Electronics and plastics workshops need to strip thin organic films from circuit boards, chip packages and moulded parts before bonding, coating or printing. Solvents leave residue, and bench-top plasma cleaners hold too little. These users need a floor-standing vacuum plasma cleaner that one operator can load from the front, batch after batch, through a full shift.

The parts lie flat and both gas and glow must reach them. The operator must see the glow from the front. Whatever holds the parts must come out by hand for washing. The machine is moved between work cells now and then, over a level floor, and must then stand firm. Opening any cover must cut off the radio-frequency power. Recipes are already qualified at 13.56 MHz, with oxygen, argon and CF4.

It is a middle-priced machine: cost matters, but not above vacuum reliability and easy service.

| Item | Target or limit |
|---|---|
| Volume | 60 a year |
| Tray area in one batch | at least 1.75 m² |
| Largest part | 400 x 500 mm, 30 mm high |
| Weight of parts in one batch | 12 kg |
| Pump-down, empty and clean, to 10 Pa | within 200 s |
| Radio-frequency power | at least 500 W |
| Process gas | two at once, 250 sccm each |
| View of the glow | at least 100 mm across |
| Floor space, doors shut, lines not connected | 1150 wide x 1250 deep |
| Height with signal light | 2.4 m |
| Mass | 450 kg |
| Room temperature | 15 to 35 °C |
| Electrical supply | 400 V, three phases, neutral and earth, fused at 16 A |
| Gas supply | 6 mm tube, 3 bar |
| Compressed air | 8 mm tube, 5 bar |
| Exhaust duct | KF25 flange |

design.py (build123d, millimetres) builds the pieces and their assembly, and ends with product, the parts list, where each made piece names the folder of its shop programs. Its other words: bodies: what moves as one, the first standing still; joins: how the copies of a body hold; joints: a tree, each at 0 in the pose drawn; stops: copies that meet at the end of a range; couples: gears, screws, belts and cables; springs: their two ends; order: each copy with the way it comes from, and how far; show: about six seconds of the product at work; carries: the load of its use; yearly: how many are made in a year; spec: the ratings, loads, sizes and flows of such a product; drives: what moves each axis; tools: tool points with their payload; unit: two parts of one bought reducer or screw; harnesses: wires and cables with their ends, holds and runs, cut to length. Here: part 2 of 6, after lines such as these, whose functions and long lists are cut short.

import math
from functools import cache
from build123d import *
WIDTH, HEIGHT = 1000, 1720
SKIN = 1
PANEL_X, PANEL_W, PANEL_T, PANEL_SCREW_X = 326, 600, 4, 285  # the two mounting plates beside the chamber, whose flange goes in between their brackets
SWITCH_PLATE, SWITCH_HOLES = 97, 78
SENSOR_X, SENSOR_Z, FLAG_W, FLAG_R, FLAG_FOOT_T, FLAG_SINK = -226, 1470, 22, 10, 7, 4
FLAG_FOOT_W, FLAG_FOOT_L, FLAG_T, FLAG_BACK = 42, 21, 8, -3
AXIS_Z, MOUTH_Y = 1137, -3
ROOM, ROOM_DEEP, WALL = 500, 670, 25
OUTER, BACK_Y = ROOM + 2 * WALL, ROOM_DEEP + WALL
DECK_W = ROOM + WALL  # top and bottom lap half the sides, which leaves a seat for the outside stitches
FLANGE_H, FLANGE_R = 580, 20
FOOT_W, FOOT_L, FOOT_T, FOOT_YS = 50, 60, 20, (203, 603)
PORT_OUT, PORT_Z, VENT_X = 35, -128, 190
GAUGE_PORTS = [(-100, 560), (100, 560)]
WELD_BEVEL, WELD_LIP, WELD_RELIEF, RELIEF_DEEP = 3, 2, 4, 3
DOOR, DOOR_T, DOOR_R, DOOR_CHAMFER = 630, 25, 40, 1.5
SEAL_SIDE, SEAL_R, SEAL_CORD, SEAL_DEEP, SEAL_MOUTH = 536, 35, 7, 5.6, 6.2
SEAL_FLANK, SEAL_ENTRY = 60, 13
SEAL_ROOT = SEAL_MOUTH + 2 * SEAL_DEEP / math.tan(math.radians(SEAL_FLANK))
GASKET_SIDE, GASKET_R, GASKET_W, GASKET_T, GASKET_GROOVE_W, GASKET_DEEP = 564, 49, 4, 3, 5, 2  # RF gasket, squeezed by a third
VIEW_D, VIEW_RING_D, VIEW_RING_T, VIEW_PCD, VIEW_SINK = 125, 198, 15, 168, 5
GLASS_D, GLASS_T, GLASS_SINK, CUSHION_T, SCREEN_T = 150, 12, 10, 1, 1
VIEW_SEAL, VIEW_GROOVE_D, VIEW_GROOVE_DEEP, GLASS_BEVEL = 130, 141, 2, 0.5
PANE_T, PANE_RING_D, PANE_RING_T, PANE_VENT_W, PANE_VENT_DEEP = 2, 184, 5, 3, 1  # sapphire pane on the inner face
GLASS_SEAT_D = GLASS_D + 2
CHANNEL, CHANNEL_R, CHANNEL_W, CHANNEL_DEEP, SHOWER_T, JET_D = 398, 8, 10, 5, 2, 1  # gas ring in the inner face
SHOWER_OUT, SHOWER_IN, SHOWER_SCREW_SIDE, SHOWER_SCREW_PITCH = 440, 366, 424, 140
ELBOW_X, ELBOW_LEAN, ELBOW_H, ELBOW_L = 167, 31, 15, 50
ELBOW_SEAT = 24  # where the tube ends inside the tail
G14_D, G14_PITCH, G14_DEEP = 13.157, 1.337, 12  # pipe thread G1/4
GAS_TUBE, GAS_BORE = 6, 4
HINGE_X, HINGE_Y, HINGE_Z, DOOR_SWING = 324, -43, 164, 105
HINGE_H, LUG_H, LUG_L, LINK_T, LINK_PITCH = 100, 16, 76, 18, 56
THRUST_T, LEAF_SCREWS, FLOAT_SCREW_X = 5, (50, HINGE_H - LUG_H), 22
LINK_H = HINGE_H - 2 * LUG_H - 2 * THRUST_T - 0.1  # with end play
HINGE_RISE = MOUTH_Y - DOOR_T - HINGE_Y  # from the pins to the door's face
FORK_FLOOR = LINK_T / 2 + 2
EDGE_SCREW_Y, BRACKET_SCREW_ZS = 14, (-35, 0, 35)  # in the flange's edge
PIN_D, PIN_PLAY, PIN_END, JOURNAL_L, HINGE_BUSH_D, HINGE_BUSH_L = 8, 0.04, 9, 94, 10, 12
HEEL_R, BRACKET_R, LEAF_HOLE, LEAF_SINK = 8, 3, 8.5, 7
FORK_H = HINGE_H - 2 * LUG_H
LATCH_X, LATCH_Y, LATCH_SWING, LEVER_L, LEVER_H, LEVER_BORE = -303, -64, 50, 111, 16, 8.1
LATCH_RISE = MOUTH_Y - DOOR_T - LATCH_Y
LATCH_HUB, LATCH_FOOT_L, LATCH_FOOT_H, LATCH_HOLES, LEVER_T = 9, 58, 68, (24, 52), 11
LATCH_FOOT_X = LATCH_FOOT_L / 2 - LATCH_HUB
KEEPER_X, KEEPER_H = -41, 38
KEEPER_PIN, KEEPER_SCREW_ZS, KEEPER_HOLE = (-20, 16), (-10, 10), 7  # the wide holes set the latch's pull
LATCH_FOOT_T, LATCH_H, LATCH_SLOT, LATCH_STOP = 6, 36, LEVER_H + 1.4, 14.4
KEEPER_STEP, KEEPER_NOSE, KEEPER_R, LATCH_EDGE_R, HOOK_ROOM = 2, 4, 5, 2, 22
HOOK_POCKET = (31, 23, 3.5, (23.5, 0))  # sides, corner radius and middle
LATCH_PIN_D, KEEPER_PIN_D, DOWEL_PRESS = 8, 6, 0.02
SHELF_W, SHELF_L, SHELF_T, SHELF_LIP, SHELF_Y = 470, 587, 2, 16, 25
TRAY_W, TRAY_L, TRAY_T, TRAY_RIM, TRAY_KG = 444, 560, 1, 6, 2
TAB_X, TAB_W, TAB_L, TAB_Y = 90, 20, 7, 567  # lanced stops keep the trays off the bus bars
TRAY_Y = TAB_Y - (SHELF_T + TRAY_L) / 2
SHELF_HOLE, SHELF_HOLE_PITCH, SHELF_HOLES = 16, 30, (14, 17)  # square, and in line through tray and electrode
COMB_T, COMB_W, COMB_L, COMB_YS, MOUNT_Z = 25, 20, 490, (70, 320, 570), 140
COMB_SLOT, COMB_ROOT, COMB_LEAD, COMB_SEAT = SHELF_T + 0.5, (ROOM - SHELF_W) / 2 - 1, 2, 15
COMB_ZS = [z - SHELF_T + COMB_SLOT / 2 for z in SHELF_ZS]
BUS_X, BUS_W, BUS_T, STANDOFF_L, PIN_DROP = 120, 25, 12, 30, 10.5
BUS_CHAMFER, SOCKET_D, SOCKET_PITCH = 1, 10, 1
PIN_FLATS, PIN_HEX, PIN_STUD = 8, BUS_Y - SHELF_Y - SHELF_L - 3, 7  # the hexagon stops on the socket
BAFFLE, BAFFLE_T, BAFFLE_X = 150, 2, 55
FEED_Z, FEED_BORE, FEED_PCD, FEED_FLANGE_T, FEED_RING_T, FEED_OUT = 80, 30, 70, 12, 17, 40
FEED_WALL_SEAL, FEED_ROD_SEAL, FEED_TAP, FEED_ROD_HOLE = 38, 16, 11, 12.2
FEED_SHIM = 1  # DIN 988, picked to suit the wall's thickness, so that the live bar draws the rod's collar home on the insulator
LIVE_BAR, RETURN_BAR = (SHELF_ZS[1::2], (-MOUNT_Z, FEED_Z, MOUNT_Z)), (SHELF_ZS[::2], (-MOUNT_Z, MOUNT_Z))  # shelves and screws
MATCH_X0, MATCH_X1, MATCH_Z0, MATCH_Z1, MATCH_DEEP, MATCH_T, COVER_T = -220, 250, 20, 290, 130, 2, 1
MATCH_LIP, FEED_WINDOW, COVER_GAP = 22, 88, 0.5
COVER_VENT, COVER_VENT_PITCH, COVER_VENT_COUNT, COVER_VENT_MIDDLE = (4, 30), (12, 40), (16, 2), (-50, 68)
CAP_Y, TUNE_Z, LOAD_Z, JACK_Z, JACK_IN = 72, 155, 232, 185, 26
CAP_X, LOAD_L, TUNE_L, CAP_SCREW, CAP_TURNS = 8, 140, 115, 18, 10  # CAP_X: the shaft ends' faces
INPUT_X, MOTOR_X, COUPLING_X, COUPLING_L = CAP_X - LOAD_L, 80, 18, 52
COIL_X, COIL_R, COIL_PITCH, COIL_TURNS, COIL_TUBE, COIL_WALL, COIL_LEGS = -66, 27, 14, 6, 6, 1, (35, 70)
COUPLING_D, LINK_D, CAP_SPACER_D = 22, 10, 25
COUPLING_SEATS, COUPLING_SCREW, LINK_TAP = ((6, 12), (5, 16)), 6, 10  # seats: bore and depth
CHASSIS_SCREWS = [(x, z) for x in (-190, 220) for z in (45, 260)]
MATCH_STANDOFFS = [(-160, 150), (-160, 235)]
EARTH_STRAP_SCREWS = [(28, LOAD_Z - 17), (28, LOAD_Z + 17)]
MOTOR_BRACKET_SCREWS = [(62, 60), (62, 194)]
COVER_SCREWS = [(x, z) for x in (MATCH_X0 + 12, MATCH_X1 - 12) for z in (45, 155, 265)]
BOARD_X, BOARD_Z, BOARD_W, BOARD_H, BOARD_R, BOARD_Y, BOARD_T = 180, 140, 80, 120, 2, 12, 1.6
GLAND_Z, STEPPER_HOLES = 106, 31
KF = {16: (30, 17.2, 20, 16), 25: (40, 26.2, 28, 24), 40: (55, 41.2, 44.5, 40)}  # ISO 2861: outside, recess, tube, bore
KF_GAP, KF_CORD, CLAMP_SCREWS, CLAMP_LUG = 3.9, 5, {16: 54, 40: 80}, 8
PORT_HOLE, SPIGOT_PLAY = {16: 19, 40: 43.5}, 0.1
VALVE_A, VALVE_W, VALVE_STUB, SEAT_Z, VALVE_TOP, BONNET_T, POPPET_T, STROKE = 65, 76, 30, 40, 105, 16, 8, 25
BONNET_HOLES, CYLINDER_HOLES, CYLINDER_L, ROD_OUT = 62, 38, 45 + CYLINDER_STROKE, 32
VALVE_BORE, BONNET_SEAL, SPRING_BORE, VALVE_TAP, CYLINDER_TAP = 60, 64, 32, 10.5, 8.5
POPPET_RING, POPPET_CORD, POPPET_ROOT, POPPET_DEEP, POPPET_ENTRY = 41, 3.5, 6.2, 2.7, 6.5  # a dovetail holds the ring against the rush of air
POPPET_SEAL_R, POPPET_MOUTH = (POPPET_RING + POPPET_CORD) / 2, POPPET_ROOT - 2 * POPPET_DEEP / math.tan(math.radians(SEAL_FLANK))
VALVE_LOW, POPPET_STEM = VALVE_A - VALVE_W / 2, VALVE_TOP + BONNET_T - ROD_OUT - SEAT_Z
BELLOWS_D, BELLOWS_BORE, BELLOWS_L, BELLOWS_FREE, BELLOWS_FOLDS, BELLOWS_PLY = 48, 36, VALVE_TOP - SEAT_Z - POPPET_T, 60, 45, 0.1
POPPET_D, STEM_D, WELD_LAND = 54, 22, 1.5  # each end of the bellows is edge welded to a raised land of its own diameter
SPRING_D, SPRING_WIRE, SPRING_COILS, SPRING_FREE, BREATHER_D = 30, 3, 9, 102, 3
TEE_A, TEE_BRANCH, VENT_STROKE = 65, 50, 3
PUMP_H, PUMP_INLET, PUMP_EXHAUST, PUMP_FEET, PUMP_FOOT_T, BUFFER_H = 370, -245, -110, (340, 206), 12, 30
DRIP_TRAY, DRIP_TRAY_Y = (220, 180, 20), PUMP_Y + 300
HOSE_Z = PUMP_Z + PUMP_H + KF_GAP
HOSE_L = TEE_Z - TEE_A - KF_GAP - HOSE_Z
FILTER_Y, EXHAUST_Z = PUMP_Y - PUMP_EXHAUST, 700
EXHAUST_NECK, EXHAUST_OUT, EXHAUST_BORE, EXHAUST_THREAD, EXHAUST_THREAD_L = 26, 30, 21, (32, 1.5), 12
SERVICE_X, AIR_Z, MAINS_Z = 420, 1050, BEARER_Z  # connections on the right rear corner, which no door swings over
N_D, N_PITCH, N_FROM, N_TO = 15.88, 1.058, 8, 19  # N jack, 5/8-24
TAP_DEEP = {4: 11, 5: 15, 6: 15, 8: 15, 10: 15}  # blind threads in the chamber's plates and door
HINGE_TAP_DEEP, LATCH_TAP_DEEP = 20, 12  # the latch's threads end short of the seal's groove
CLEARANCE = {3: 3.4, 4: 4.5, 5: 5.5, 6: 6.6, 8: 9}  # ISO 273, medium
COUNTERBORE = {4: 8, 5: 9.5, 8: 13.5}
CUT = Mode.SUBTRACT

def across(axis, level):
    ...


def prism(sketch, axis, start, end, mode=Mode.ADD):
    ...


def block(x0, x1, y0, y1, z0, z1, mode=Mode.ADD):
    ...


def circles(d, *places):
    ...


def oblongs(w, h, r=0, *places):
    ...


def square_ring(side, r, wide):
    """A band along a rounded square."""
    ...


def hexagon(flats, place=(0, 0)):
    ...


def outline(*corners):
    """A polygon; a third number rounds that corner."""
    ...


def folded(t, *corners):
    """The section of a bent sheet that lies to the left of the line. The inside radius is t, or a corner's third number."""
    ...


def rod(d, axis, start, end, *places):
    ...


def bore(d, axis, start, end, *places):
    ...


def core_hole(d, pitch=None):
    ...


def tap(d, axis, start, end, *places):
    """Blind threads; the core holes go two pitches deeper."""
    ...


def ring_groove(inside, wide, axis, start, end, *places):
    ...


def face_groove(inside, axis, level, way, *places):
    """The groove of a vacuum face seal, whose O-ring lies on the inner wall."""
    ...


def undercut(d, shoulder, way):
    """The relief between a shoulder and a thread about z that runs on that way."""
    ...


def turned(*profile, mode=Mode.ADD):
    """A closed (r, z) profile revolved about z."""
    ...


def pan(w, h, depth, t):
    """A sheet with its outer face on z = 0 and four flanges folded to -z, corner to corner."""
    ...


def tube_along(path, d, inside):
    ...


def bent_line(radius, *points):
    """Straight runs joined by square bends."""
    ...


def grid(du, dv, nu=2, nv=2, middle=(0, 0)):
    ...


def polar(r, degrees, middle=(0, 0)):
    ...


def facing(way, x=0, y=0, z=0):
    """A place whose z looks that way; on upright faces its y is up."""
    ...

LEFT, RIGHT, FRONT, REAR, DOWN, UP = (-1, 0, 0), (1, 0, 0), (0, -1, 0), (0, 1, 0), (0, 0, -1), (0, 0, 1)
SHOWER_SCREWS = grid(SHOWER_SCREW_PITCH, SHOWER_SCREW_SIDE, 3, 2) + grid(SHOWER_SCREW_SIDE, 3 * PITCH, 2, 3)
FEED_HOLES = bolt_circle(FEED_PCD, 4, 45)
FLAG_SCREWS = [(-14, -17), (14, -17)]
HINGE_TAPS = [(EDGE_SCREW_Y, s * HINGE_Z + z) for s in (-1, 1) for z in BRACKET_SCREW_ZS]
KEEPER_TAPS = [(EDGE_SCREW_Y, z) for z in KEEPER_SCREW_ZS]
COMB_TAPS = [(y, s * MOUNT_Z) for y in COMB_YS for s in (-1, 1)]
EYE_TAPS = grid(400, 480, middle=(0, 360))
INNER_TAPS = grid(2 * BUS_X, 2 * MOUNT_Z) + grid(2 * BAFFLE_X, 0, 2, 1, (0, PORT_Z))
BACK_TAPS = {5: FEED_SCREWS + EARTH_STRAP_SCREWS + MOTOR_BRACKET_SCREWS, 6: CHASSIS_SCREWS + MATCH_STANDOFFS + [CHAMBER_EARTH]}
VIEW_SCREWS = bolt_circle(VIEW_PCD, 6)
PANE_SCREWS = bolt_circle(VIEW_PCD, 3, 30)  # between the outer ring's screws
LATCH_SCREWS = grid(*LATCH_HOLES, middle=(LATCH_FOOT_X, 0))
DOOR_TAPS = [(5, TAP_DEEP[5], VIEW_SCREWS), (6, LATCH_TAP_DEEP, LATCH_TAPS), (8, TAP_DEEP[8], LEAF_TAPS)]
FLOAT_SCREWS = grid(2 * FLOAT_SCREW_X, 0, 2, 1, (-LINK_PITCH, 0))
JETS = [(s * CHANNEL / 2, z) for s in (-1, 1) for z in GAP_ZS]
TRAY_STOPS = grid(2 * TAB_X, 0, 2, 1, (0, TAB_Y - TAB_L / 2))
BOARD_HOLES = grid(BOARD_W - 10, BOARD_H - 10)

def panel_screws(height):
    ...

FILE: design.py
def make_main_switch_plate():
    with BuildPart() as plate:
        prism(oblongs(SWITCH_PLATE, SWITCH_PLATE + 3, 9), "Z", 0, 14)
        fillet(plate.edges().group_by(Axis.Z)[-1], 2)
        turned((34, 14), (38, 14), (37, 18), (34, 18))
        bore(8.1, "Z", 0, 14)
        bore(CLEARANCE[4], "Z", 0, 14, *grid(SWITCH_HOLES, SWITCH_HOLES))
        bore(8.5, "Z", 12, 14, *grid(SWITCH_HOLES, SWITCH_HOLES))
    return plate.part


def make_main_switch_knob():
    with BuildPart() as knob:
        turned((0, -20), (4, -20), (4, 14.1), (33, 14.1), (32, 24), (0, 24))
        prism(oblongs(24, 58, 9), "Z", 24, 48)
        fillet(knob.edges().group_by(Axis.Z)[-1], 3)
    return knob.part


def make_main_switch_body():
    with BuildPart() as body:
        prism(oblongs(92, 92, 5), "Z", -9, 0)
        block(-30, 30, -37, 37, -62, -9)
        bore(8.1, "Z", -19, 0)
        bore(4, "Z", -9, 0, *grid(SWITCH_HOLES, SWITCH_HOLES))
        for s in (-1, 1):
            prism(oblongs(8, 8, 0, *grid(14, 0, 4, 1, (0, -45))), "Y", s * 27, s * 37, CUT)  # terminals
    return body.part


def make_tower_stem():
    with BuildPart() as stem:
        turned((6, -10), (2.7, -10), (2.7, -14), (11, -14), (11, 0), (20, 0), (20, 47, 3), (13, 47), (13, 104), (25.5, 176, 30), (25.5, 193), (10, 193), (10, 365), (6, 365))
    return stem.part


def make_tower_lens():
    with BuildPart() as lens:
        turned((22, 193), (25, 193), (25, 353), (22, 353))
    return lens.part


def make_tower_cap():
    with BuildPart() as cap:
        turned((0, 367), (10, 367), (10, 353), (25, 353), (25, 375, 7), (0, 375))
    return cap.part


def make_door_sensor():
    with BuildPart() as sensor:
        turned((0, 4.5), (6, 4.5), (6, -37.5), (5, -37.5), (5, -55.5), (0, -55.5))
    return sensor.part


# ---------------------------------------------------------------- chamber: TIG welded inside, stitched outside


def make_chamber_flange():
    with BuildPart() as flange:
        prism(oblongs(DOOR, FLANGE_H, FLANGE_R), "Y", 0, WALL)
        prism(oblongs(ROOM, ROOM, 8), "Y", 0, WALL, CUT)
        chamfer(flange.faces().sort_by(Axis.Y)[-1].inner_wires()[0].edges(), WELD_BEVEL)  # for the inside seam
        tap(8, "X", DOOR / 2, DOOR / 2 - HINGE_TAP_DEEP, *HINGE_TAPS)
        tap(6, "X", -DOOR / 2, TAP_DEEP[6] - DOOR / 2, *KEEPER_TAPS)
    return flange.part


def port_holes(size, axis, inner, *places):
    """A relief round each hole leaves a lip as thin as the port's spigot, for an edge weld from inside."""
    bore(PORT_HOLE[size], axis, inner, inner + WALL, *places)
    ring_groove(PORT_HOLE[size] + 2 * WELD_LIP, WELD_RELIEF, axis, inner, inner + RELIEF_DEEP, *places)


def make_chamber_side():
    with BuildPart() as side:
        block(0, WALL, WALL, ROOM_DEEP, -ROOM / 2, ROOM / 2)
        tap(5, "X", 0, TAP_DEEP[5], *COMB_TAPS)
    return side.part


def make_chamber_bottom():
    with BuildPart() as bottom:
        block(-DECK_W / 2, DECK_W / 2, WALL, ROOM_DEEP, -WALL, 0)
    return bottom.part


def make_chamber_top():
    with BuildPart() as top:
        block(-DECK_W / 2, DECK_W / 2, WALL, ROOM_DEEP, 0, WALL)
        port_holes(16, "Z", 0, *GAUGE_PORTS)
        tap(10, "Z", WALL, WALL - TAP_DEEP[10], *EYE_TAPS)  # for lifting eyes
    return top.part


def make_chamber_back():
    with BuildPart() as back:
        block(-OUTER / 2, OUTER / 2, -WALL, 0, -OUTER / 2, OUTER / 2)
        port_holes(40, "Y", -WALL, (0, PORT_Z))
        port_holes(16, "Y", -WALL, (VENT_X, PORT_Z))
        bore(FEED_BORE, "Y", -WALL, 0, (-BUS_X, FEED_Z))
        face_groove(FEED_WALL_SEAL, "Y", 0, -1, (-BUS_X, FEED_Z))
        tap(6, "Y", -WALL, TAP_DEEP[6] - WALL, *INNER_TAPS)
        for d, places in BACK_TAPS.items():
            tap(d, "Y", 0, -TAP_DEEP[d], *places)
    return back.part


def make_chamber_foot():
    with BuildPart() as foot:
        prism(oblongs(FOOT_W, FOOT_L), "Z", -FOOT_T, 0)
        bore(8, "Z", -FOOT_T, 0)
    return foot.part


@cache
def kf_stub(size, length, spigot=0):
    """A KF flange to ISO 2861 with its face on z = 0 and its tube up to length. A spigot goes into a wall as far as its shoulder."""
    outside, recess, tube, inside = (d / 2 for d in KF[size])
    back = 3 + (outside - tube) * math.tan(math.radians(15))
    with BuildPart() as stub:
        turned((inside, 2.5), (recess, 2.5), (recess, 0), (outside, 0), (outside, 3), (tube, back), (tube, length), (inside, length))
        if spigot:
            ring_groove(PORT_HOLE[size] - SPIGOT_PLAY, 2, "Z", length - spigot, length)
    return stub.part


def make_pump_port():
    return kf_stub(40, PORT_OUT + WALL, WALL)


def make_small_port():
    return kf_stub(16, PORT_OUT + WALL, WALL)


# ---------------------------------------------------------------- electrodes and their supply


def make_comb():
    """Its back lies on the side wall at x = 0. Each slot flares at both ends to lead a shelf in."""
    end, half = COMB_W / 2, COMB_SLOT / 2
    flank = [(-end, -half - COMB_LEAD), (COMB_LEAD - end, -half), (end - COMB_LEAD, -half), (end, -half - COMB_LEAD)]
    slot = outline(*flank, *[(-y, -z) for y, z in flank])
    with BuildPart() as comb:
        block(-COMB_T, 0, -end, end, -COMB_L / 2, COMB_L / 2)
        for z in COMB_ZS:
            prism(Pos(0, z) * slot, "X", -COMB_T, -COMB_ROOT, CUT)
            for s in (-1, 1):
                prism(outline((s * end, z + s * (half + COMB_LEAD)), (s * (end - half - COMB_LEAD), z), (s * end, z - s * (half + COMB_LEAD))), "X", -COMB_ROOT, 0, CUT)
        bore(CLEARANCE[5], "X", -COMB_T, 0, (0, -MOUNT_Z), (0, MOUNT_Z))
        bore(COUNTERBORE[5], "X", -COMB_T, -COMB_SEAT, (0, -MOUNT_Z), (0, MOUNT_Z))
    return comb.part


def perforate(t, y=0):
    prism(oblongs(SHELF_HOLE, SHELF_HOLE, 0, *grid(SHELF_HOLE_PITCH, SHELF_HOLE_PITCH, *SHELF_HOLES, (0, y))), "Z", -t, 0, CUT)


def plain_electrode():
    lip, edge, fold = ROOM / 2 - COMB_T - 3, SHELF_W / 2, 2 * SHELF_T
    with BuildPart() as shelf:
        prism(folded(SHELF_T, (SHELF_L, -SHELF_LIP), (SHELF_L, 0), (0, 0), (0, -SHELF_LIP)), "X", -lip, lip)
        prism(oblongs(2 * edge, SHELF_L - 2 * fold, 8, (0, SHELF_L / 2)), "Z", -SHELF_T, 0)
        perforate(SHELF_T, TRAY_Y)
        bore(CLEARANCE[4], "Y", SHELF_L - SHELF_T, SHELF_L, (-BUS_X, -PIN_DROP), (BUS_X, -PIN_DROP))
    return shelf.part


def make_electrode():
    """Top face on z = 0. Its pin goes in the left hole for a live shelf, in the right one for an earthed shelf."""
    plain, face = plain_electrode(), TAB_Y - SHELF_T / 2
    tab = outline((face, TAB_L - SHELF_T / 2), (face, -SHELF_T, SHELF_T / 2), (face + SHELF_T, -SHELF_T), (face + SHELF_T, TAB_L - SHELF_T / 2))
    with BuildPart() as shelf:
        add(plain)
        prism(oblongs(TAB_W, TAB_L, 0, *TRAY_STOPS), "Z", -SHELF_T, 0, CUT)
        for x, _ in TRAY_STOPS:
            prism(tab, "X", x - TAB_W / 2, x + TAB_W / 2)
    return shelf.part


def make_tray():
    with BuildPart() as tray:
        pan(TRAY_W, TRAY_L, TRAY_RIM, TRAY_T)
        perforate(TRAY_T)
    return tray.part


def make_contact_pin():
    with BuildPart() as pin:
        turned((0, -PIN_STUD), (1.5, -PIN_STUD), (2, 0.5 - PIN_STUD), (2, 0), (3, 0), (3, 21), (1.5, 24), (0, 24))
        undercut(4, 0, -1)
        prism(hexagon(PIN_FLATS), "Z", 0, PIN_HEX)
    return pin.part


def make_contact_socket():
    with BuildPart() as socket:
        prism(hexagon(13), "Z", 0, 3)
        rod(SOCKET_D, "Z", -BUS_T, 0)
        bore(6.04, "Z", -BUS_T, 3)
    return socket.part


def bus_bar(shelves, screws):
    with BuildPart() as bar:
        prism(oblongs(BUS_W, shelves[-1] - shelves[0] + 30, 10, (0, -PIN_DROP + (shelves[0] + shelves[-1]) / 2)), "Y", 0, BUS_T)
        chamfer(bar.edges().filter_by(Plane.XZ), BUS_CHAMFER)  # against arcing
        bore(SOCKET_D, "Y", 0, BUS_T, *[(0, z - PIN_DROP) for z in shelves])
        bore(CLEARANCE[6], "Y", 0, BUS_T, *[(0, z) for z in screws])
    return bar.part


def make_live_bar():
    return bus_bar(*LIVE_BAR)


def make_return_bar():
    return bus_bar(*RETURN_BAR)


def sleeve(outside, inside, length):
    with BuildPart() as part:
        rod(outside, "Z", 0, length)
        bore(inside, "Z", 0, length)
    return part.part


def make_spacer():
    return sleeve(20, CLEARANCE[6], STANDOFF_L)


def make_ceramic_standoff():
    with BuildPart() as standoff:
        turned((0, -10), (3, -10), (3, 0), (10, 0), (10, STANDOFF_L), (3, STANDOFF_L), (3, STANDOFF_L - 11), (0, STANDOFF_L - 11))
    return standoff.part


def make_pump_baffle():
    with BuildPart() as baffle:
        prism(oblongs(BAFFLE, BAFFLE, 20), "Z", 0, BAFFLE_T)
        bore(CLEARANCE[6], "Z", 0, BAFFLE_T, (-BAFFLE_X, 0), (BAFFLE_X, 0))
    return baffle.part


def make_feed_insulator():
    inside, r = FEED_ROD_HOLE / 2, FEED_BORE / 2 - 0.1
    with BuildPart() as insulator:
        turned((inside, -50), (r - 1, -50), (r, -49), (r, 0), (28, 0), (28, FEED_FLANGE_T), (inside, FEED_FLANGE_T))
        face_groove(FEED_ROD_SEAL, "Z", FEED_FLANGE_T, -1)
    return insulator.part


def make_feed_rod():
    inner, collar = FEED_SHIM - WALL - STANDOFF_L, FEED_FLANGE_T
    with BuildPart() as feed:
        turned((0, inner), (6, inner), (6, collar), (14, collar), (14, collar + 6, 2), (8, collar + 6), (8, FEED_OUT), (0, FEED_OUT))
        tap(6, "Z", inner, inner + FEED_TAP)
        tap(6, "Z", FEED_OUT, FEED_OUT - FEED_TAP)
    return feed.part


def make_feed_ring():
    with BuildPart() as ring:
        turned((28.2, 0), (42, 0), (42, FEED_RING_T), (23, FEED_RING_T, 2), (23, FEED_FLANGE_T), (28.2, FEED_FLANGE_T))
        bore(CLEARANCE[5], "Z", 0, FEED_RING_T, *FEED_HOLES)
    return ring.part


# ---------------------------------------------------------------- chamber door


def along_seal(section):
    """A section (outward, y) swept round the line of the door seal."""
    path = (Plane.XZ * oblongs(SEAL_SIDE, SEAL_SIDE, SEAL_R)).wire()
    start, way = path @ 0, path % 0
    with BuildPart() as loop:
        sweep(Plane(start, x_dir=Vector(REAR).cross(way), z_dir=way) * section, path)
    return loop.part


def make_chamber_door():
    mouth, root = SEAL_MOUTH / 2, SEAL_ROOT / 2
    dovetail = along_seal(outline((-mouth, 0), (-root, -SEAL_DEEP), (root, -SEAL_DEEP), (mouth, 0)))
    seat, inlet = GLASS_SINK - DOOR_T, (ELBOW_X, -CHANNEL / 2)
    with BuildPart() as door:
        prism(oblongs(DOOR, DOOR, DOOR_R), "Y", -DOOR_T, 0)
        chamfer(door.edges().group_by(Axis.Y)[0], DOOR_CHAMFER)
        add(dovetail, mode=CUT)
        bore(SEAL_ENTRY, "Y", -SEAL_DEEP, 0, (0, -SEAL_SIDE / 2))  # lets the cutter in and the cord out
        prism(square_ring(GASKET_SIDE, GASKET_R, GASKET_GROOVE_W), "Y", -GASKET_DEEP, 0, CUT)  # kept bare for the RF gasket
        prism(square_ring(CHANNEL, CHANNEL_R, CHANNEL_W), "Y", -CHANNEL_DEEP, 0, CUT)  # gas ring
        bore(G14_D, "Y", -DOOR_T, G14_DEEP - DOOR_T, inlet)
        bore(core_hole(G14_D, G14_PITCH), "Y", -DOOR_T, G14_DEEP + 2 * G14_PITCH - DOOR_T, inlet)
        bore(GAS_BORE, "Y", -DOOR_T, 0, inlet)
        tap(4, "Y", 0, -TAP_DEEP[4], *SHOWER_SCREWS, *PANE_SCREWS)
        bore(VIEW_D, "Y", -DOOR_T, 0)
        block(VIEW_D / 2 - 1, PANE_RING_D / 2 + 2, -PANE_VENT_DEEP, 0, -PANE_VENT_W / 2, PANE_VENT_W / 2, CUT)  # vents the space behind the sapphire pane
        bore(GLASS_SEAT_D, "Y", -DOOR_T, seat)
        ring_groove(VIEW_SEAL, (VIEW_GROOVE_D - VIEW_SEAL) / 2, "Y", seat, seat + VIEW_GROOVE_DEEP)
        for d, deep, places in DOOR_TAPS:
            tap(d, "Y", -DOOR_T, deep - DOOR_T, *places)
        tap(4, "Z", DOOR / 2, DOOR / 2 - TAP_DEEP[4], *[(SENSOR_X + x, y) for x, y in FLAG_SCREWS])
    return door.part


def make_door_seal():
    return along_seal(circles(SEAL_CORD, (0, SEAL_CORD / 2 - SEAL_DEEP)))


def make_rf_gasket():  # earths the door to the flange all round, outside the vacuum
    with BuildPart() as gasket:
        prism(square_ring(GASKET_SIDE, GASKET_R, GASKET_W), "Y", -GASKET_DEEP, GASKET_T - GASKET_DEEP)
    return gasket.part


def make_shower_plate():  # covers the gas ring; two jets for each level
    with BuildPart() as plate:
        prism(oblongs(SHOWER_OUT, SHOWER_OUT, 20), "Z", 0, SHOWER_T)
        prism(oblongs(SHOWER_IN, SHOWER_IN, 10), "Z", 0, SHOWER_T, CUT)
        bore(CLEARANCE[4], "Z", 0, SHOWER_T, *SHOWER_SCREWS)
        bore(JET_D, "Z", 0, SHOWER_T, *JETS)
    return plate.part


def make_viewport_liner():  # centres the glass and keeps its edge off the metal
    return sleeve(GLASS_SEAT_D, GLASS_SEAT_D - 1.6, 13.5)


def make_viewport_ring():
    inner, outer, seat = VIEW_D / 2, VIEW_RING_D / 2, GLASS_SEAT_D / 2
    recess = CUSHION_T + GLASS_T + SCREEN_T - GLASS_SINK  # its floor is kept bare, and earths the screen
    with BuildPart() as ring:
        turned((seat, 0), (outer, 0), (outer, VIEW_RING_T, 6), (inner + 6, VIEW_RING_T), (inner, VIEW_RING_T - 6), (inner, recess), (seat, recess))
        with Locations(*[(x, y, VIEW_RING_T) for x, y in VIEW_SCREWS]):
            CounterBoreHole(CLEARANCE[5] / 2, COUNTERBORE[5] / 2, VIEW_SINK)
    return ring.part


def make_viewport_glass():
    with BuildPart() as glass:
        rod(GLASS_D, "Z", 0, GLASS_T)
        chamfer(glass.edges().filter_by(GeomType.CIRCLE), GLASS_BEVEL)
    return glass.part


def make_viewport_screen():  # keeps RF and ultraviolet light in, and the ring off the glass
    with BuildPart() as screen:
        rod(GLASS_D, "Z", 0, SCREEN_T)
    return screen.part


def make_viewport_cushion():  # keeps the glass off its seat, and the sapphire pane off its ring
    return sleeve(GLASS_D, VIEW_GROOVE_D, CUSHION_T)


def make_sapphire_pane():  # keeps the plasma off the glass
    with BuildPart() as pane:
        rod(GLASS_D, "Z", 0, PANE_T)
    return pane.part


def make_pane_ring():  # its screws are those of the shower plate, and sit at the same level
    inner, outer, seat, recess = VIEW_D / 2, PANE_RING_D / 2, GLASS_D / 2 + 0.2, PANE_T + CUSHION_T
    with BuildPart() as ring:
        turned((seat, 0), (outer, 0), (outer, PANE_RING_T), (inner, PANE_RING_T), (inner, recess), (seat, recess))
        bore(CLEARANCE[4], "Z", 0, SHOWER_T, *PANE_SCREWS)
        bore(COUNTERBORE[4], "Z", SHOWER_T, PANE_RING_T, *PANE_SCREWS)
    return ring.part


def make_sensor_flag():
    side = FLAG_W / 2
    top = SENSOR_Z - AXIS_Z - DOOR / 2 + side
    with BuildPart() as flag:
        prism(oblongs(FLAG_FOOT_W, FLAG_FOOT_L, 3, (0, FLAG_BACK - FLAG_FOOT_L / 2)), "Z", 0, FLAG_FOOT_T)
        prism(outline((-side, FLAG_FOOT_T), (side, FLAG_FOOT_T), (side, top, FLAG_R), (-side, top, FLAG_R)), "Y", FLAG_BACK - FLAG_T, FLAG_BACK)
        with Locations(*[(x, y, FLAG_FOOT_T) for x, y in FLAG_SCREWS]):
            CounterBoreHole(CLEARANCE[4] / 2, COUNTERBORE[4] / 2, FLAG_SINK)
    return flag.part


def hose_elbow(shank):
    """A G1/4 elbow whose tail, along -y, takes a 6 mm tube and the conduit round it."""
    turned((0, -shank), (G14_D / 2, -shank), (G14_D / 2, 0), (14.5, 0), (14.5, ELBOW_H + 15, 9), (0, ELBOW_H + 15))
    rod(23, "Y", -24, 0, (0, ELBOW_H))
    rod(26, "Y", -ELBOW_L, -20, (0, ELBOW_H))
    bore(4, "Z", -shank, ELBOW_H + 3)
    bore(3.8, "Y", -ELBOW_L, 0, (0, ELBOW_H))
    bore(20, "Y", -ELBOW_L, -ELBOW_SEAT, (0, ELBOW_H))


def make_door_elbow():
    with BuildPart() as elbow:
        hose_elbow(9)
    return elbow.part


def make_side_elbow():
    with BuildPart() as elbow:
        hose_elbow(26)
        bore(6, "Z", -26, -14)
    return elbow.part


# ---------------------------------------------------------------- hinges and latch


def make_hinge_bracket():
    """Screwed to the flange's edge behind the skin. The link's heel stops on the floor of its fork."""
    r, flange = LINK_T / 2, MOUTH_Y - HINGE_Y
    with BuildPart() as bracket:
        section = outline((1 - r, -r, BRACKET_R), (r, -r, BRACKET_R), (r, flange + WALL), (-r, flange + WALL), (-r, flange + 1), (1 - r, flange + 1))
        prism(section, "Z", -HINGE_H / 2, HINGE_H / 2)
        block(-r, r, -r, FORK_FLOOR, -FORK_H / 2, FORK_H / 2, CUT)
        bore(PIN_D, "Z", -HINGE_H, HINGE_H)
        bore(CLEARANCE[8], "X", -r, r, *[(flange + EDGE_SCREW_Y, z) for z in BRACKET_SCREW_ZS])
    return bracket.part


def make_hinge_link():
    r, end = LINK_T / 2, -LINK_PITCH - LUG_L / 2
    with BuildPart() as link:
        prism(outline((end, -r), (r, -r), (r, r, HEEL_R), (end, r)), "Z", -LINK_H / 2, LINK_H / 2)
        bore(HINGE_BUSH_D, "Z", -LINK_H, LINK_H, (0, 0), (-LINK_PITCH, 0))
        bore(5, "Y", -r, r, *FLOAT_SCREWS)
    return link.part


def make_hinge_leaf():
    """Screwed to the door's face. The link's set screws stop on the floor between its lugs."""
    with BuildPart() as leaf:
        block(-LUG_L / 2, LUG_L / 2, -LINK_T / 2, HINGE_RISE, -HINGE_H / 2, HINGE_H / 2)
        block(-LUG_L, LUG_L, -LINK_T, FORK_FLOOR, -FORK_H / 2, FORK_H / 2, CUT)
        bore(PIN_D, "Z", -HINGE_H, HINGE_H)
        with Locations(*[facing(FRONT, x, -LINK_T / 2, z) for x, z in grid(*LEAF_SCREWS)]):
            CounterBoreHole(LEAF_HOLE / 2, COUNTERBORE[8] / 2, LEAF_SINK)
    return leaf.part


def make_hinge_pin():
    end, shoulder = HINGE_H / 2 + PIN_END, JOURNAL_L / 2
    half = [(0, end), (PIN_D / 2 - 0.8, end), (PIN_D / 2, end - 0.8), (PIN_D / 2, shoulder), ((PIN_D - PIN_PLAY) / 2, shoulder)]
    with BuildPart() as pin:
        turned(*half, *[(r, -z) for r, z in half[::-1]])
        for s in (-1, 1):
            undercut(PIN_D, s * shoulder, s)
    return pin.part


def make_thrust_bearing():  # F8-16M: two hardened race washers, and the ball cage between them
    race = 1.5
    with BuildPart() as bearing:
        add(sleeve(16, PIN_D + 0.05, THRUST_T))
        ring_groove(15, 0.5, "Z", race, THRUST_T - race)
    return bearing.part


def make_latch_base():
    top, slot, nose, tail = LATCH_RISE - LATCH_FOOT_T, LATCH_SLOT / 2, -LATCH_HUB, LATCH_FOOT_L - LATCH_HUB
    with BuildPart() as base:
        prism(oblongs(LATCH_FOOT_L, LATCH_FOOT_H, LATCH_EDGE_R, (LATCH_FOOT_X, 0)), "Y", top, LATCH_RISE)
        prism(outline((nose, top), (nose, nose, 8), (14, nose, 12), (tail, 16, 6), (tail, top)), "Z", -LATCH_H / 2, LATCH_H / 2)
        block(nose, tail, nose, top, -slot, slot, CUT)
        block(nose, LATCH_STOP, top, LATCH_RISE, -slot, slot, CUT)  # its end stops the open lever
        bore(LATCH_PIN_D - DOWEL_PRESS, "Z", -LATCH_H, LATCH_H)
        bore(CLEARANCE[6], "Y", top, LATCH_RISE, *LATCH_SCREWS)
    return base.part


def make_latch_lever():
    """The hook draws the door onto its seal over 15 degrees and ends concentric with the pivot, so the seal can't turn it back."""
    back, root, seat, tip = 115, 134.5, 142.5, 157
    outer, mouth, grip = 34, 30.6, 29.4
    with BuildPart() as lever:
        with BuildSketch() as side:
            with BuildLine():
                Polyline(polar(grip, root), (0, 0), polar(outer, back))
                CenterArc((0, 0), outer, back, tip - back)
                Line(polar(outer, tip), polar(mouth, tip))
                dwell = CenterArc((0, 0), grip, root, seat - root)
                TangentArc(dwell @ 1, polar(mouth, tip), tangent=dwell % 1)
            make_face()
            Polygon((0, 0), (7, 0), polar(28, back), align=None)  # web behind the hook
            Circle(LATCH_HUB)
            with Locations((LEVER_L / 2, 0)):
                RectangleRounded(LEVER_L, LEVER_T, 5)
            fillet(side.vertices().sort_by_distance((*polar(grip, root), 0))[0], 2.9)
            fillet([v for v in side.vertices() if abs(math.hypot(v.X, v.Y) - LATCH_HUB) < 0.01], 3)
            Circle(LEVER_BORE / 2, mode=CUT)
        extrude(amount=LEVER_H / 2, both=True)
    return lever.part


def make_latch_keeper():
    edge, flange = -DOOR / 2 - LATCH_X, MOUTH_Y - LATCH_Y
    with BuildPart() as keeper:
        section = outline((KEEPER_X, KEEPER_NOSE, KEEPER_R), (edge - KEEPER_STEP, KEEPER_NOSE, LATCH_EDGE_R), (edge - KEEPER_STEP, flange + 1), (edge, flange + 1), (edge, flange + WALL), (KEEPER_X, flange + WALL))
        prism(section, "Z", -KEEPER_H / 2, KEEPER_H / 2)
        prism(oblongs(*HOOK_POCKET), "X", edge - HOOK_ROOM, edge, CUT)
        bore(KEEPER_PIN_D - DOWEL_PRESS, "Z", -KEEPER_H, KEEPER_H, KEEPER_PIN)
        bore(KEEPER_HOLE, "X", KEEPER_X, edge, *[(flange + EDGE_SCREW_Y, z) for z in KEEPER_SCREW_ZS])
    return keeper.part


# ---------------------------------------------------------------- matching unit


def make_match_chassis():
    x0, x1, deep = MATCH_X0, MATCH_X1, MATCH_DEEP
    with BuildPart() as chassis:
        prism(folded(MATCH_T, (x0 + MATCH_LIP, deep), (x0, deep), (x0, 0), (x1, 0), (x1, deep), (x1 - MATCH_LIP, deep)), "Z", MATCH_Z0, MATCH_Z1)
        bore(FEED_WINDOW, "Y", 0, MATCH_T, (-BUS_X, FEED_Z))
        bore(CLEARANCE[6], "Y", 0, MATCH_T, *CHASSIS_SCREWS, *MATCH_STANDOFFS)
        bore(CLEARANCE[5], "Y", 0, MATCH_T, *EARTH_STRAP_SCREWS, *MOTOR_BRACKET_SCREWS)
        bore(4.2, "Y", 0, MATCH_T, *[(BOARD_X + x, BOARD_Z + z) for x, z in BOARD_HOLES])
        bore(5.4, "Y", deep - MATCH_T, deep, *COVER_SCREWS)
        bore(16.2, "X", x0, x0 + MATCH_T, (CAP_Y, JACK_Z))
        bore(16.2, "X", x1 - MATCH_T, x1, (CAP_Y, GLAND_Z))
    return chassis.part


def make_match_cover():
    low, high, deep = MATCH_Z0 - COVER_T, MATCH_Z1 + COVER_T, MATCH_DEEP + COVER_T
    with BuildPart() as cover:
        prism(folded(COVER_T, (COVER_GAP, low), (deep, low), (deep, high), (COVER_GAP, high)), "X", MATCH_X0 + MATCH_LIP + 1, MATCH_X1 - MATCH_LIP - 1)
        block(MATCH_X0, MATCH_X1, MATCH_DEEP, deep, low + 3, high - 3)  # the folds are relieved over the chassis' lips
        for z in (low, MATCH_Z1):
            block(MATCH_X0, MATCH_X1, COVER_GAP, MATCH_DEEP - MATCH_T, z, z + COVER_T)
        bore(CLEARANCE[4], "Y", MATCH_DEEP, deep, *COVER_SCREWS)
        prism(oblongs(*COVER_VENT, 0, *grid(*COVER_VENT_PITCH, *COVER_VENT_COUNT, COVER_VENT_MIDDLE)), "Z", low, high, CUT)
    return cover.part


def make_input_strap():
    x, y = INPUT_X, MATCH_T + STANDOFF_L
    with BuildPart() as strap:
        prism(folded(MATCH_T, (x - 42, y), (x, y), (x, CAP_Y + 22)), "Z", TUNE_Z - 20, LOAD_Z + 20)
        bore(CLEARANCE[6], "Y", y, y + MATCH_T, *MATCH_STANDOFFS)
        bore(CLEARANCE[6], "X", x - MATCH_T, x, (CAP_Y, TUNE_Z), (CAP_Y, LOAD_Z))
        bore(CLEARANCE[4], "X", x - MATCH_T, x, (CAP_Y, JACK_Z))
    return strap.part


def capacitor_strap(z, foot_y, foot_l):
    prism(folded(MATCH_T, (CAP_X, CAP_Y + 20), (CAP_X, foot_y), (CAP_X + foot_l, foot_y)), "Z", z - 26, z + 26)
    bore(20, "X", CAP_X, CAP_X + MATCH_T, (CAP_Y, z))
    bore(CLEARANCE[4], "X", CAP_X, CAP_X + MATCH_T, (CAP_Y, z - CAP_SCREW), (CAP_Y, z + CAP_SCREW))


def make_earth_strap():
    with BuildPart() as strap:
        capacitor_strap(LOAD_Z, MATCH_T, 32)
        bore(CLEARANCE[5], "Y", MATCH_T, 2 * MATCH_T, *EARTH_STRAP_SCREWS)
    return strap.part


def make_tune_strap():
    with BuildPart() as strap:
        capacitor_strap(TUNE_Z, FEED_OUT, 26)
    return strap.part


def make_feed_strap():
    x, z = -BUS_X, FEED_Z
    with BuildPart() as strap:
        shape = outline((x - 12, z + 12, 8), (x - 12, z - 12, 8), (COIL_X - 16, z - 38, 8), (COIL_X + 6, z - 38, 4), (COIL_X + 6, z - 14, 4), (x + 10, z + 12, 8))
        prism(shape, "Y", FEED_OUT, FEED_OUT + MATCH_T)
        bore(CLEARANCE[6], "Y", FEED_OUT, FEED_OUT + MATCH_T, (x, z))
    return strap.part


def make_match_coil():
    """Copper tube, 0.95 microhenry. Over a twelfth of a turn each end runs out into a leg square to the axis."""
    helix, run_out = Edge.make_helix(COIL_PITCH, COIL_TURNS * COIL_PITCH, COIL_R, lefthand=True), 1 / (12 * COIL_TURNS)
    turns, leg = helix.trim(run_out, 1 - run_out), Vector(FRONT)
    first = [Edge.make_line(helix @ 0 - leg * COIL_LEGS[0], helix @ 0), Edge.make_spline([helix @ 0, turns @ 0], [leg, turns % 0])]
    last = [Edge.make_spline([turns @ 1, helix @ 1], [turns % 1, leg]), Edge.make_line(helix @ 1, helix @ 1 + leg * COIL_LEGS[1])]
    halves = [turns.trim(k / (2 * COIL_TURNS), (k + 1) / (2 * COIL_TURNS)) for k in range(2 * COIL_TURNS)]
    with BuildPart() as coil:
        tube_along(Wire([*first, *halves, *last]), COIL_TUBE, COIL_TUBE - 2 * COIL_WALL)
    return coil.part


def make_capacitor_spacer():
    return sleeve(CAP_SPACER_D, CLEARANCE[6], LOAD_L - TUNE_L)


def make_input_link():
    length = INPUT_X - MATCH_T - MATCH_X0 - JACK_IN
    with BuildPart() as link:
        rod(LINK_D, "Z", 0, length)
        tap(4, "Z", 0, LINK_TAP)
        tap(4, "Z", length, length - LINK_TAP)
    return link.part


def make_rf_jack():  # N jack, 5/8-24
    with BuildPart() as jack:
        turned((0, -JACK_IN - 8), (2, -JACK_IN - 8), (2, -JACK_IN), (5, -JACK_IN), (5, -10), (8, -10), (8, 0), (N_D / 2, 0), (N_D / 2, N_TO), (4.1, N_TO), (4.1, 10), (0, 10))
        prism(hexagon(20), "Z", 0, 3)
    return jack.part


def make_rf_plug():  # angled N plug, about its jack's foot; the cable leaves along -y
    with BuildPart() as plug:
        turned((N_D / 2, N_FROM), (10.5, N_FROM), (10.5, 26, 1), (0, 26), (0, N_TO), (N_D / 2, N_TO))
        block(-8, 8, -8, 8, 26, 42)
        rod(13, "Y", -32, -8, (0, 34))
    return plug.part


def make_vacuum_capacitor(d, length):
    """The shaft end's face lies on z = 0."""
    r = d / 2
    with BuildPart() as body:
        turned((0, 0), (r, 0), (r, -0.4 * length), (0.9 * r, -0.4 * length), (0.9 * r, -0.7 * length), (r, -0.7 * length), (r, -length), (0, -length))
        bore(6, "Z", -length, 10 - length)
        bore(6.05, "Z", -20, 0)
        bore(4, "Z", -8, 0, (0, -CAP_SCREW), (0, CAP_SCREW))
    return body.part


def flatted_shaft(d, start, end):
    with BuildPart() as shaft:
        rod(d, "Z", start, end)
        block(-d, d, d / 2 - 0.5, d, end - 15, end, CUT)
    return shaft.part


def make_capacitor_shaft():
    return flatted_shaft(6, -20, 20)


def make_stepper_shaft():
    return flatted_shaft(5, -30, 24)


def make_stepper():  # NEMA 17
    with BuildPart() as motor:
        prism(oblongs(42.3, 42.3), "Z", -40, 0)
        chamfer(motor.edges().filter_by(Axis.Z), 4)
        rod(22, "Z", 0, 2)
        block(-8, 8, -27, -21, -39, -30)  # socket
        bore(5.05, "Z", -30, 2)
        bore(3, "Z", -4.5, 0, *grid(STEPPER_HOLES, STEPPER_HOLES))
    return motor.part


def make_motor_bracket():
    """It also screens the motors and the board from the RF side."""
    with BuildPart() as bracket:
        prism(folded(MATCH_T, (MOTOR_X - 30, MATCH_T), (MOTOR_X, MATCH_T), (MOTOR_X, MATCH_DEEP - 2)), "Z", MATCH_Z0 + 2, MATCH_Z1 - 2)
        bore(CLEARANCE[5], "Y", MATCH_T, 2 * MATCH_T, *MOTOR_BRACKET_SCREWS)
        for z in (TUNE_Z, LOAD_Z):  # NEMA 17
            bore(22.5, "X", MOTOR_X - MATCH_T, MOTOR_X, (CAP_Y, z))
            bore(CLEARANCE[3], "X", MOTOR_X - MATCH_T, MOTOR_X, *grid(STEPPER_HOLES, STEPPER_HOLES, middle=(CAP_Y, z)))
    return bracket.part


def make_coupling():
    """It keeps the RF on the capacitor's shaft away from the motor."""
    (capacitor, capacitor_deep), (motor, motor_deep) = COUPLING_SEATS
    with BuildPart() as coupling:
        rod(COUPLING_D, "Z", 0, COUPLING_L)
        bore(capacitor + 0.02, "Z", 0, capacitor_deep)
        bore(motor + 0.02, "Z", COUPLING_L - motor_deep, COUPLING_L)
        bore(4, "Y", 0, COUPLING_D / 2, (0, COUPLING_SCREW), (0, COUPLING_L - COUPLING_SCREW))
    return coupling.part


def make_match_board():
    with BuildPart() as board:
        prism(oblongs(BOARD_W, BOARD_H, BOARD_R), "Z", 0, BOARD_T)
        bore(3.2, "Z", 0, BOARD_T, *BOARD_HOLES)
    return board.part

# ---------------------------------------------------------------- isolation valve, about its lower flange


def make_valve_body():
    with BuildPart() as body:
        prism(oblongs(VALVE_W, VALVE_W, 4), "Z", VALVE_LOW, VALVE_TOP)
        bore(VALVE_BORE, "Z", SEAT_Z, VALVE_TOP)
        bore(KF[40][3], "Z", VALVE_LOW, SEAT_Z)
        bore(PORT_HOLE[40], "Z", VALVE_LOW, VALVE_STUB)
        bore(KF[40][3], "Y", -VALVE_W, 0, (0, VALVE_A))
        bore(PORT_HOLE[40], "Y", -VALVE_W, VALVE_STUB - VALVE_A, (0, VALVE_A))
        face_groove(BONNET_SEAL, "Z", VALVE_TOP, -1)
        tap(5, "Z", VALVE_TOP, VALVE_TOP - VALVE_TAP, *grid(BONNET_HOLES, BONNET_HOLES))
    return body.part


def make_valve_stub():
    return kf_stub(40, VALVE_STUB, VALVE_STUB - VALVE_LOW)


def make_valve_bonnet():
    with BuildPart() as bonnet:
        prism(oblongs(VALVE_W, VALVE_W, 4), "Z", 0, BONNET_T)
        bore(SPRING_BORE, "Z", 0, BONNET_T)
        ring_groove(BELLOWS_D, WELD_RELIEF, "Z", 0, WELD_LAND)
        bore(CLEARANCE[5], "Z", 0, BONNET_T, *grid(BONNET_HOLES, BONNET_HOLES))
        tap(5, "Z", BONNET_T, BONNET_T - CYLINDER_TAP, *grid(CYLINDER_HOLES, CYLINDER_HOLES))
        bore(BREATHER_D, "Y", 0, VALVE_W, (0, BONNET_T / 2))  # the bellows breathes here
    return bonnet.part


def make_valve_poppet():
    stem, rim, land, r, back = POPPET_STEM, POPPET_D / 2, BELLOWS_D / 2, STEM_D / 2, POPPET_T - WELD_LAND
    seal, mouth, root = POPPET_SEAL_R, POPPET_MOUTH / 2, POPPET_ROOT / 2
    with BuildPart() as poppet:
        turned((0, 0), (rim, 0), (rim, back), (land, back), (land, POPPET_T), (r, POPPET_T), (r, stem), (4, stem), (4, stem + 9), (3, stem + 10), (0, stem + 10))
        undercut(8, stem, 1)
        turned((seal - mouth, 0), (seal + mouth, 0), (seal + root, POPPET_DEEP), (seal - root, POPPET_DEEP), mode=CUT)
        bore(POPPET_ENTRY, "Z", 0, POPPET_DEEP, (seal, 0))  # lets the cutter in, and vents the groove
    return poppet.part


def make_valve_bellows():
    """Laser welded to the bonnet and to the poppet. Its area nearly balances the seat's, so the valve stays shut on a vented line."""
    return sleeve(BELLOWS_D, BELLOWS_BORE, BELLOWS_L)


def make_valve_spring():  # 135 N on the seat, 252 N open
    return sleeve(SPRING_D, SPRING_D - 2 * SPRING_WIRE, BELLOWS_L + BONNET_T)


def make_valve_cylinder():  # ISO 21287, bore 40
    with BuildPart() as cylinder:
        prism(oblongs(54, 54, 6), "Z", 0, CYLINDER_L)
        bore(12.05, "Z", 0, 30 + STROKE)
        with Locations(*[(x, y, CYLINDER_L) for x, y in grid(CYLINDER_HOLES, CYLINDER_HOLES)]):
            CounterBoreHole(CLEARANCE[5] / 2, 9 / 2, 7)
        rod(12, "X", 27, 45, (0, 10))  # push-in fitting
        rod(11, "X", 27, 35, (0, CYLINDER_L - 10))  # breather
    return cylinder.part


def make_valve_cylinder_rod():
    with BuildPart() as piston_rod:
        rod(12, "Z", -ROD_OUT, 30)
        bore(8, "Z", -ROD_OUT, 12 - ROD_OUT)
    return piston_rod.part


# ---------------------------------------------------------------- pump and vacuum line

PUMP_AXIS = 122


def make_pump():
    with BuildPart() as pump:
        prism(oblongs(PUMP_FEET[0] + 40, 240, 10), "Z", 0, PUMP_FOOT_T)
        prism(oblongs(164, PUMP_H - 30 - PUMP_FOOT_T, 14, (0, (PUMP_H - 30 + PUMP_FOOT_T) / 2)), "X", -340, -60)  # oil box
        prism(oblongs(180, 5, 0, *grid(0, 24, 1, 10, (0, 190))), "X", -325, -195)  # cooling ribs
        prism(oblongs(170, 228, 20, (0, PUMP_FOOT_T + 114)), "X", -60, 0)  # coupling housing
        rod(40, "X", -345, -340, (0, 150))  # sight glass
        prism(hexagon(19, (0, 40)), "X", -348, -340)  # drain
        rod(30, "Z", PUMP_H - 30, PUMP_H - 18, (-312, 0))  # filler
        bore(CLEARANCE[8], "Z", 0, PUMP_FOOT_T, *grid(*PUMP_FEET))
        for x in (PUMP_INLET, PUMP_EXHAUST):
            add(facing(DOWN, x, 0, PUMP_H) * kf_stub(40, 30))
            bore(KF[40][3], "Z", PUMP_H - 70, PUMP_H - 30, (x, 0))
    return pump.part


def make_pump_motor():
    with BuildPart() as motor:
        with BuildSketch(Plane.YZ):
            with Locations((0, PUMP_AXIS)):
                Circle(88)
                with PolarLocations(92, 20):
                    Rectangle(16, 4)
        extrude(amount=260)
        rod(204, "X", 260, 340, (0, PUMP_AXIS))  # fan cowl
        bore(198, "X", 285, 337, (0, PUMP_AXIS))
        prism(oblongs(8, 120, 0, *grid(14, 0, 9, 1, (0, PUMP_AXIS))), "X", 337, 340, CUT)
        bore(24.1, "X", 200, 285, (0, PUMP_AXIS))
        prism(oblongs(130, 110, 8, (136, 0)), "Z", PUMP_AXIS + 65, PUMP_AXIS + 139)  # terminal box
    return motor.part


def make_pump_rotor():
    with BuildPart() as rotor:
        rod(24, "Z", 200, 328)
        with BuildSketch(Plane.XY.offset(298)):
            Circle(22)
            with PolarLocations(52, 7):
                Rectangle(66, 3)
        extrude(amount=28)
    return rotor.part


def make_pump_buffer():
    with BuildPart() as buffer:
        turned((4, 0), (20, 0), (20, BUFFER_H), (4, BUFFER_H), (4, BUFFER_H + 23), (0, BUFFER_H + 23), (0, 10), (4, 10))
    return buffer.part


def make_drip_tray():  # corners welded tight
    with BuildPart() as tray:
        pan(*DRIP_TRAY, SKIN)
    return tray.part


def make_centering_ring(size):
    _, recess, _, inside = KF[size]
    with BuildPart() as ring:
        rod(recess - 0.2, "Z", -4, 4)
        rod(size + 2, "Z", -KF_GAP / 2, KF_GAP / 2)
        bore(inside, "Z", -4, 4)
    return ring.part


def make_centering_seal(size):  # the flanges squeeze it by 22 %
    return make_o_ring(size + 2, KF_CORD)


def make_kf_clamp_half(size, hole):
    """The half on +y of a two-screw clamping collar; its groove has the 15 degree flanks of ISO 2861."""
    flange, inside, outside = KF[size][0] / 2, KF[size][2] / 2 + 1.25, KF[size][0] / 2 + 7.5
    wide, narrow = (4.97 + (flange - r) * math.tan(math.radians(15)) for r in (inside, flange + 2))
    with BuildPart() as clamp:
        rod(2 * outside, "Z", -8, 8)
        prism(oblongs(CLAMP_SCREWS[size] + 12, 2 * CLAMP_LUG), "Z", -8, 8)
        bore(2 * inside, "Z", -8, 8)
        turned((inside, -wide), (flange + 2, -narrow), (flange + 2, narrow), (inside, wide), mode=CUT)
        split(bisect_by=across("Y", 1), keep=Keep.BOTTOM)
        bore(hole, "Y", 0, CLAMP_LUG, *grid(CLAMP_SCREWS[size], 0, 2, 1))
    return clamp.part


def make_bellows_hose():
    cuff, folds = 17, 24
    wave = [(25.5 if k % 2 else 20.6, cuff + k * (HOSE_L - 2 * cuff) / (2 * folds)) for k in range(2 * folds + 1)]
    with BuildPart() as hose:
        add(kf_stub(40, cuff + 0.5))
        add(facing(DOWN, z=HOSE_L) * kf_stub(40, cuff + 0.5))
        turned(*wave, *[(r - 0.5, z) for r, z in wave[::-1]])
    return hose.part


def make_line_tee():
    with BuildPart() as tee:
        rod(KF[40][2], "Z", 10 - TEE_A, TEE_A - 10)
        rod(KF[16][2], "X", 0, TEE_BRANCH - 10)
        bore(KF[40][3], "Z", -TEE_A, TEE_A)
        bore(KF[16][3], "X", 0, TEE_BRANCH)
        add([facing(UP, z=-TEE_A) * kf_stub(40, 10), facing(DOWN, z=TEE_A) * kf_stub(40, 10), facing(LEFT, TEE_BRANCH) * kf_stub(16, 10)])
    return tee.part


def make_vent_valve():
    with BuildPart() as valve:
        add(kf_stub(16, 22))
        prism(oblongs(38, 38, 4), "Z", 22, 52)
        rod(36, "Z", 52, 92)  # coil
        block(-14, 14, 14, 44, 58, 86)  # socket
        rod(16, "Y", -52, -19, (0, 38))  # sintered silencer
        bore(8, "Z", 22, 30)
        bore(22, "Z", 30, 44)
        bore(14.1, "Z", 44, 73)
        bore(8, "Y", -52, 0, (0, 38))
    return valve.part


def make_vent_plunger():
    with BuildPart() as plunger:
        rod(14, "Z", 30, 70)
    return plunger.part


def make_vacuum_gauge():
    with BuildPart() as gauge:
        add(kf_stub(16, 28))
        prism(oblongs(33, 33, 4), "Z", 28, 79)
        block(-13.5, 13.5, -6, 6, 79, 85)
    return gauge.part


def make_vacuum_switch():
    with BuildPart() as switch:
        add(kf_stub(16, 28))
        turned((0, 28), (24, 28), (24, 42), (17, 46), (17, 76), (6, 76), (6, 88), (0, 88))
    return switch.part


def make_mist_filter():
    outlet = (0, EXHAUST_Z - HOSE_Z)
    with BuildPart() as can:
        add(kf_stub(40, 30))
        turned((20, 30), (45, 30, 6), (45, 190, 10), (0, 190), (0, 187), (42, 187, 7), (42, 33), (20, 33))
        rod(25, "X", 41, 85, outlet)
        bore(21, "X", 30, 85, outlet)
    return can.part


def make_exhaust_hose():
    with BuildPart() as hose:
        tube_along(bent_line(150, (55, 0, 0), (SERVICE_X, 0, 0), (SERVICE_X, WIDTH - 18 - FILTER_Y, 0)), 32, 25)
    return hose.part


def make_hose_clip():
    with BuildPart() as clip:
        rod(33.6, "Z", -4.5, 4.5)
        block(-9, 9, 16.2, 25, -4.5, 4.5)
        bore(32, "Z", -5, 5)
    return clip.part


def make_exhaust_port():
    """KF25 flange, collar, M32 x 1.5 through the skin, and a spigot for 25 mm hose."""
    neck, skin, end, inside, r = EXHAUST_NECK, EXHAUST_OUT, EXHAUST_OUT + EXHAUST_THREAD_L, EXHAUST_BORE / 2, EXHAUST_THREAD[0] / 2
    with BuildPart() as port:
        add(kf_stub(25, neck))
        turned((12, neck), (20, neck), (20, skin), (r, skin), (r, end - 1), (r - 1, end), (12.5, end), (12.5, 74), (11.5, 76), (inside, 76), (inside, skin))
        undercut(EXHAUST_THREAD[0], skin, 1)
    return port.part


# ---------------------------------------------------------------- gas and air


def mounting_plate(height):
    prism(oblongs(PANEL_W, height, 6), "Z", -PANEL_T, 0)
    bore(7, "Z", -PANEL_T, 0, *panel_screws(height))
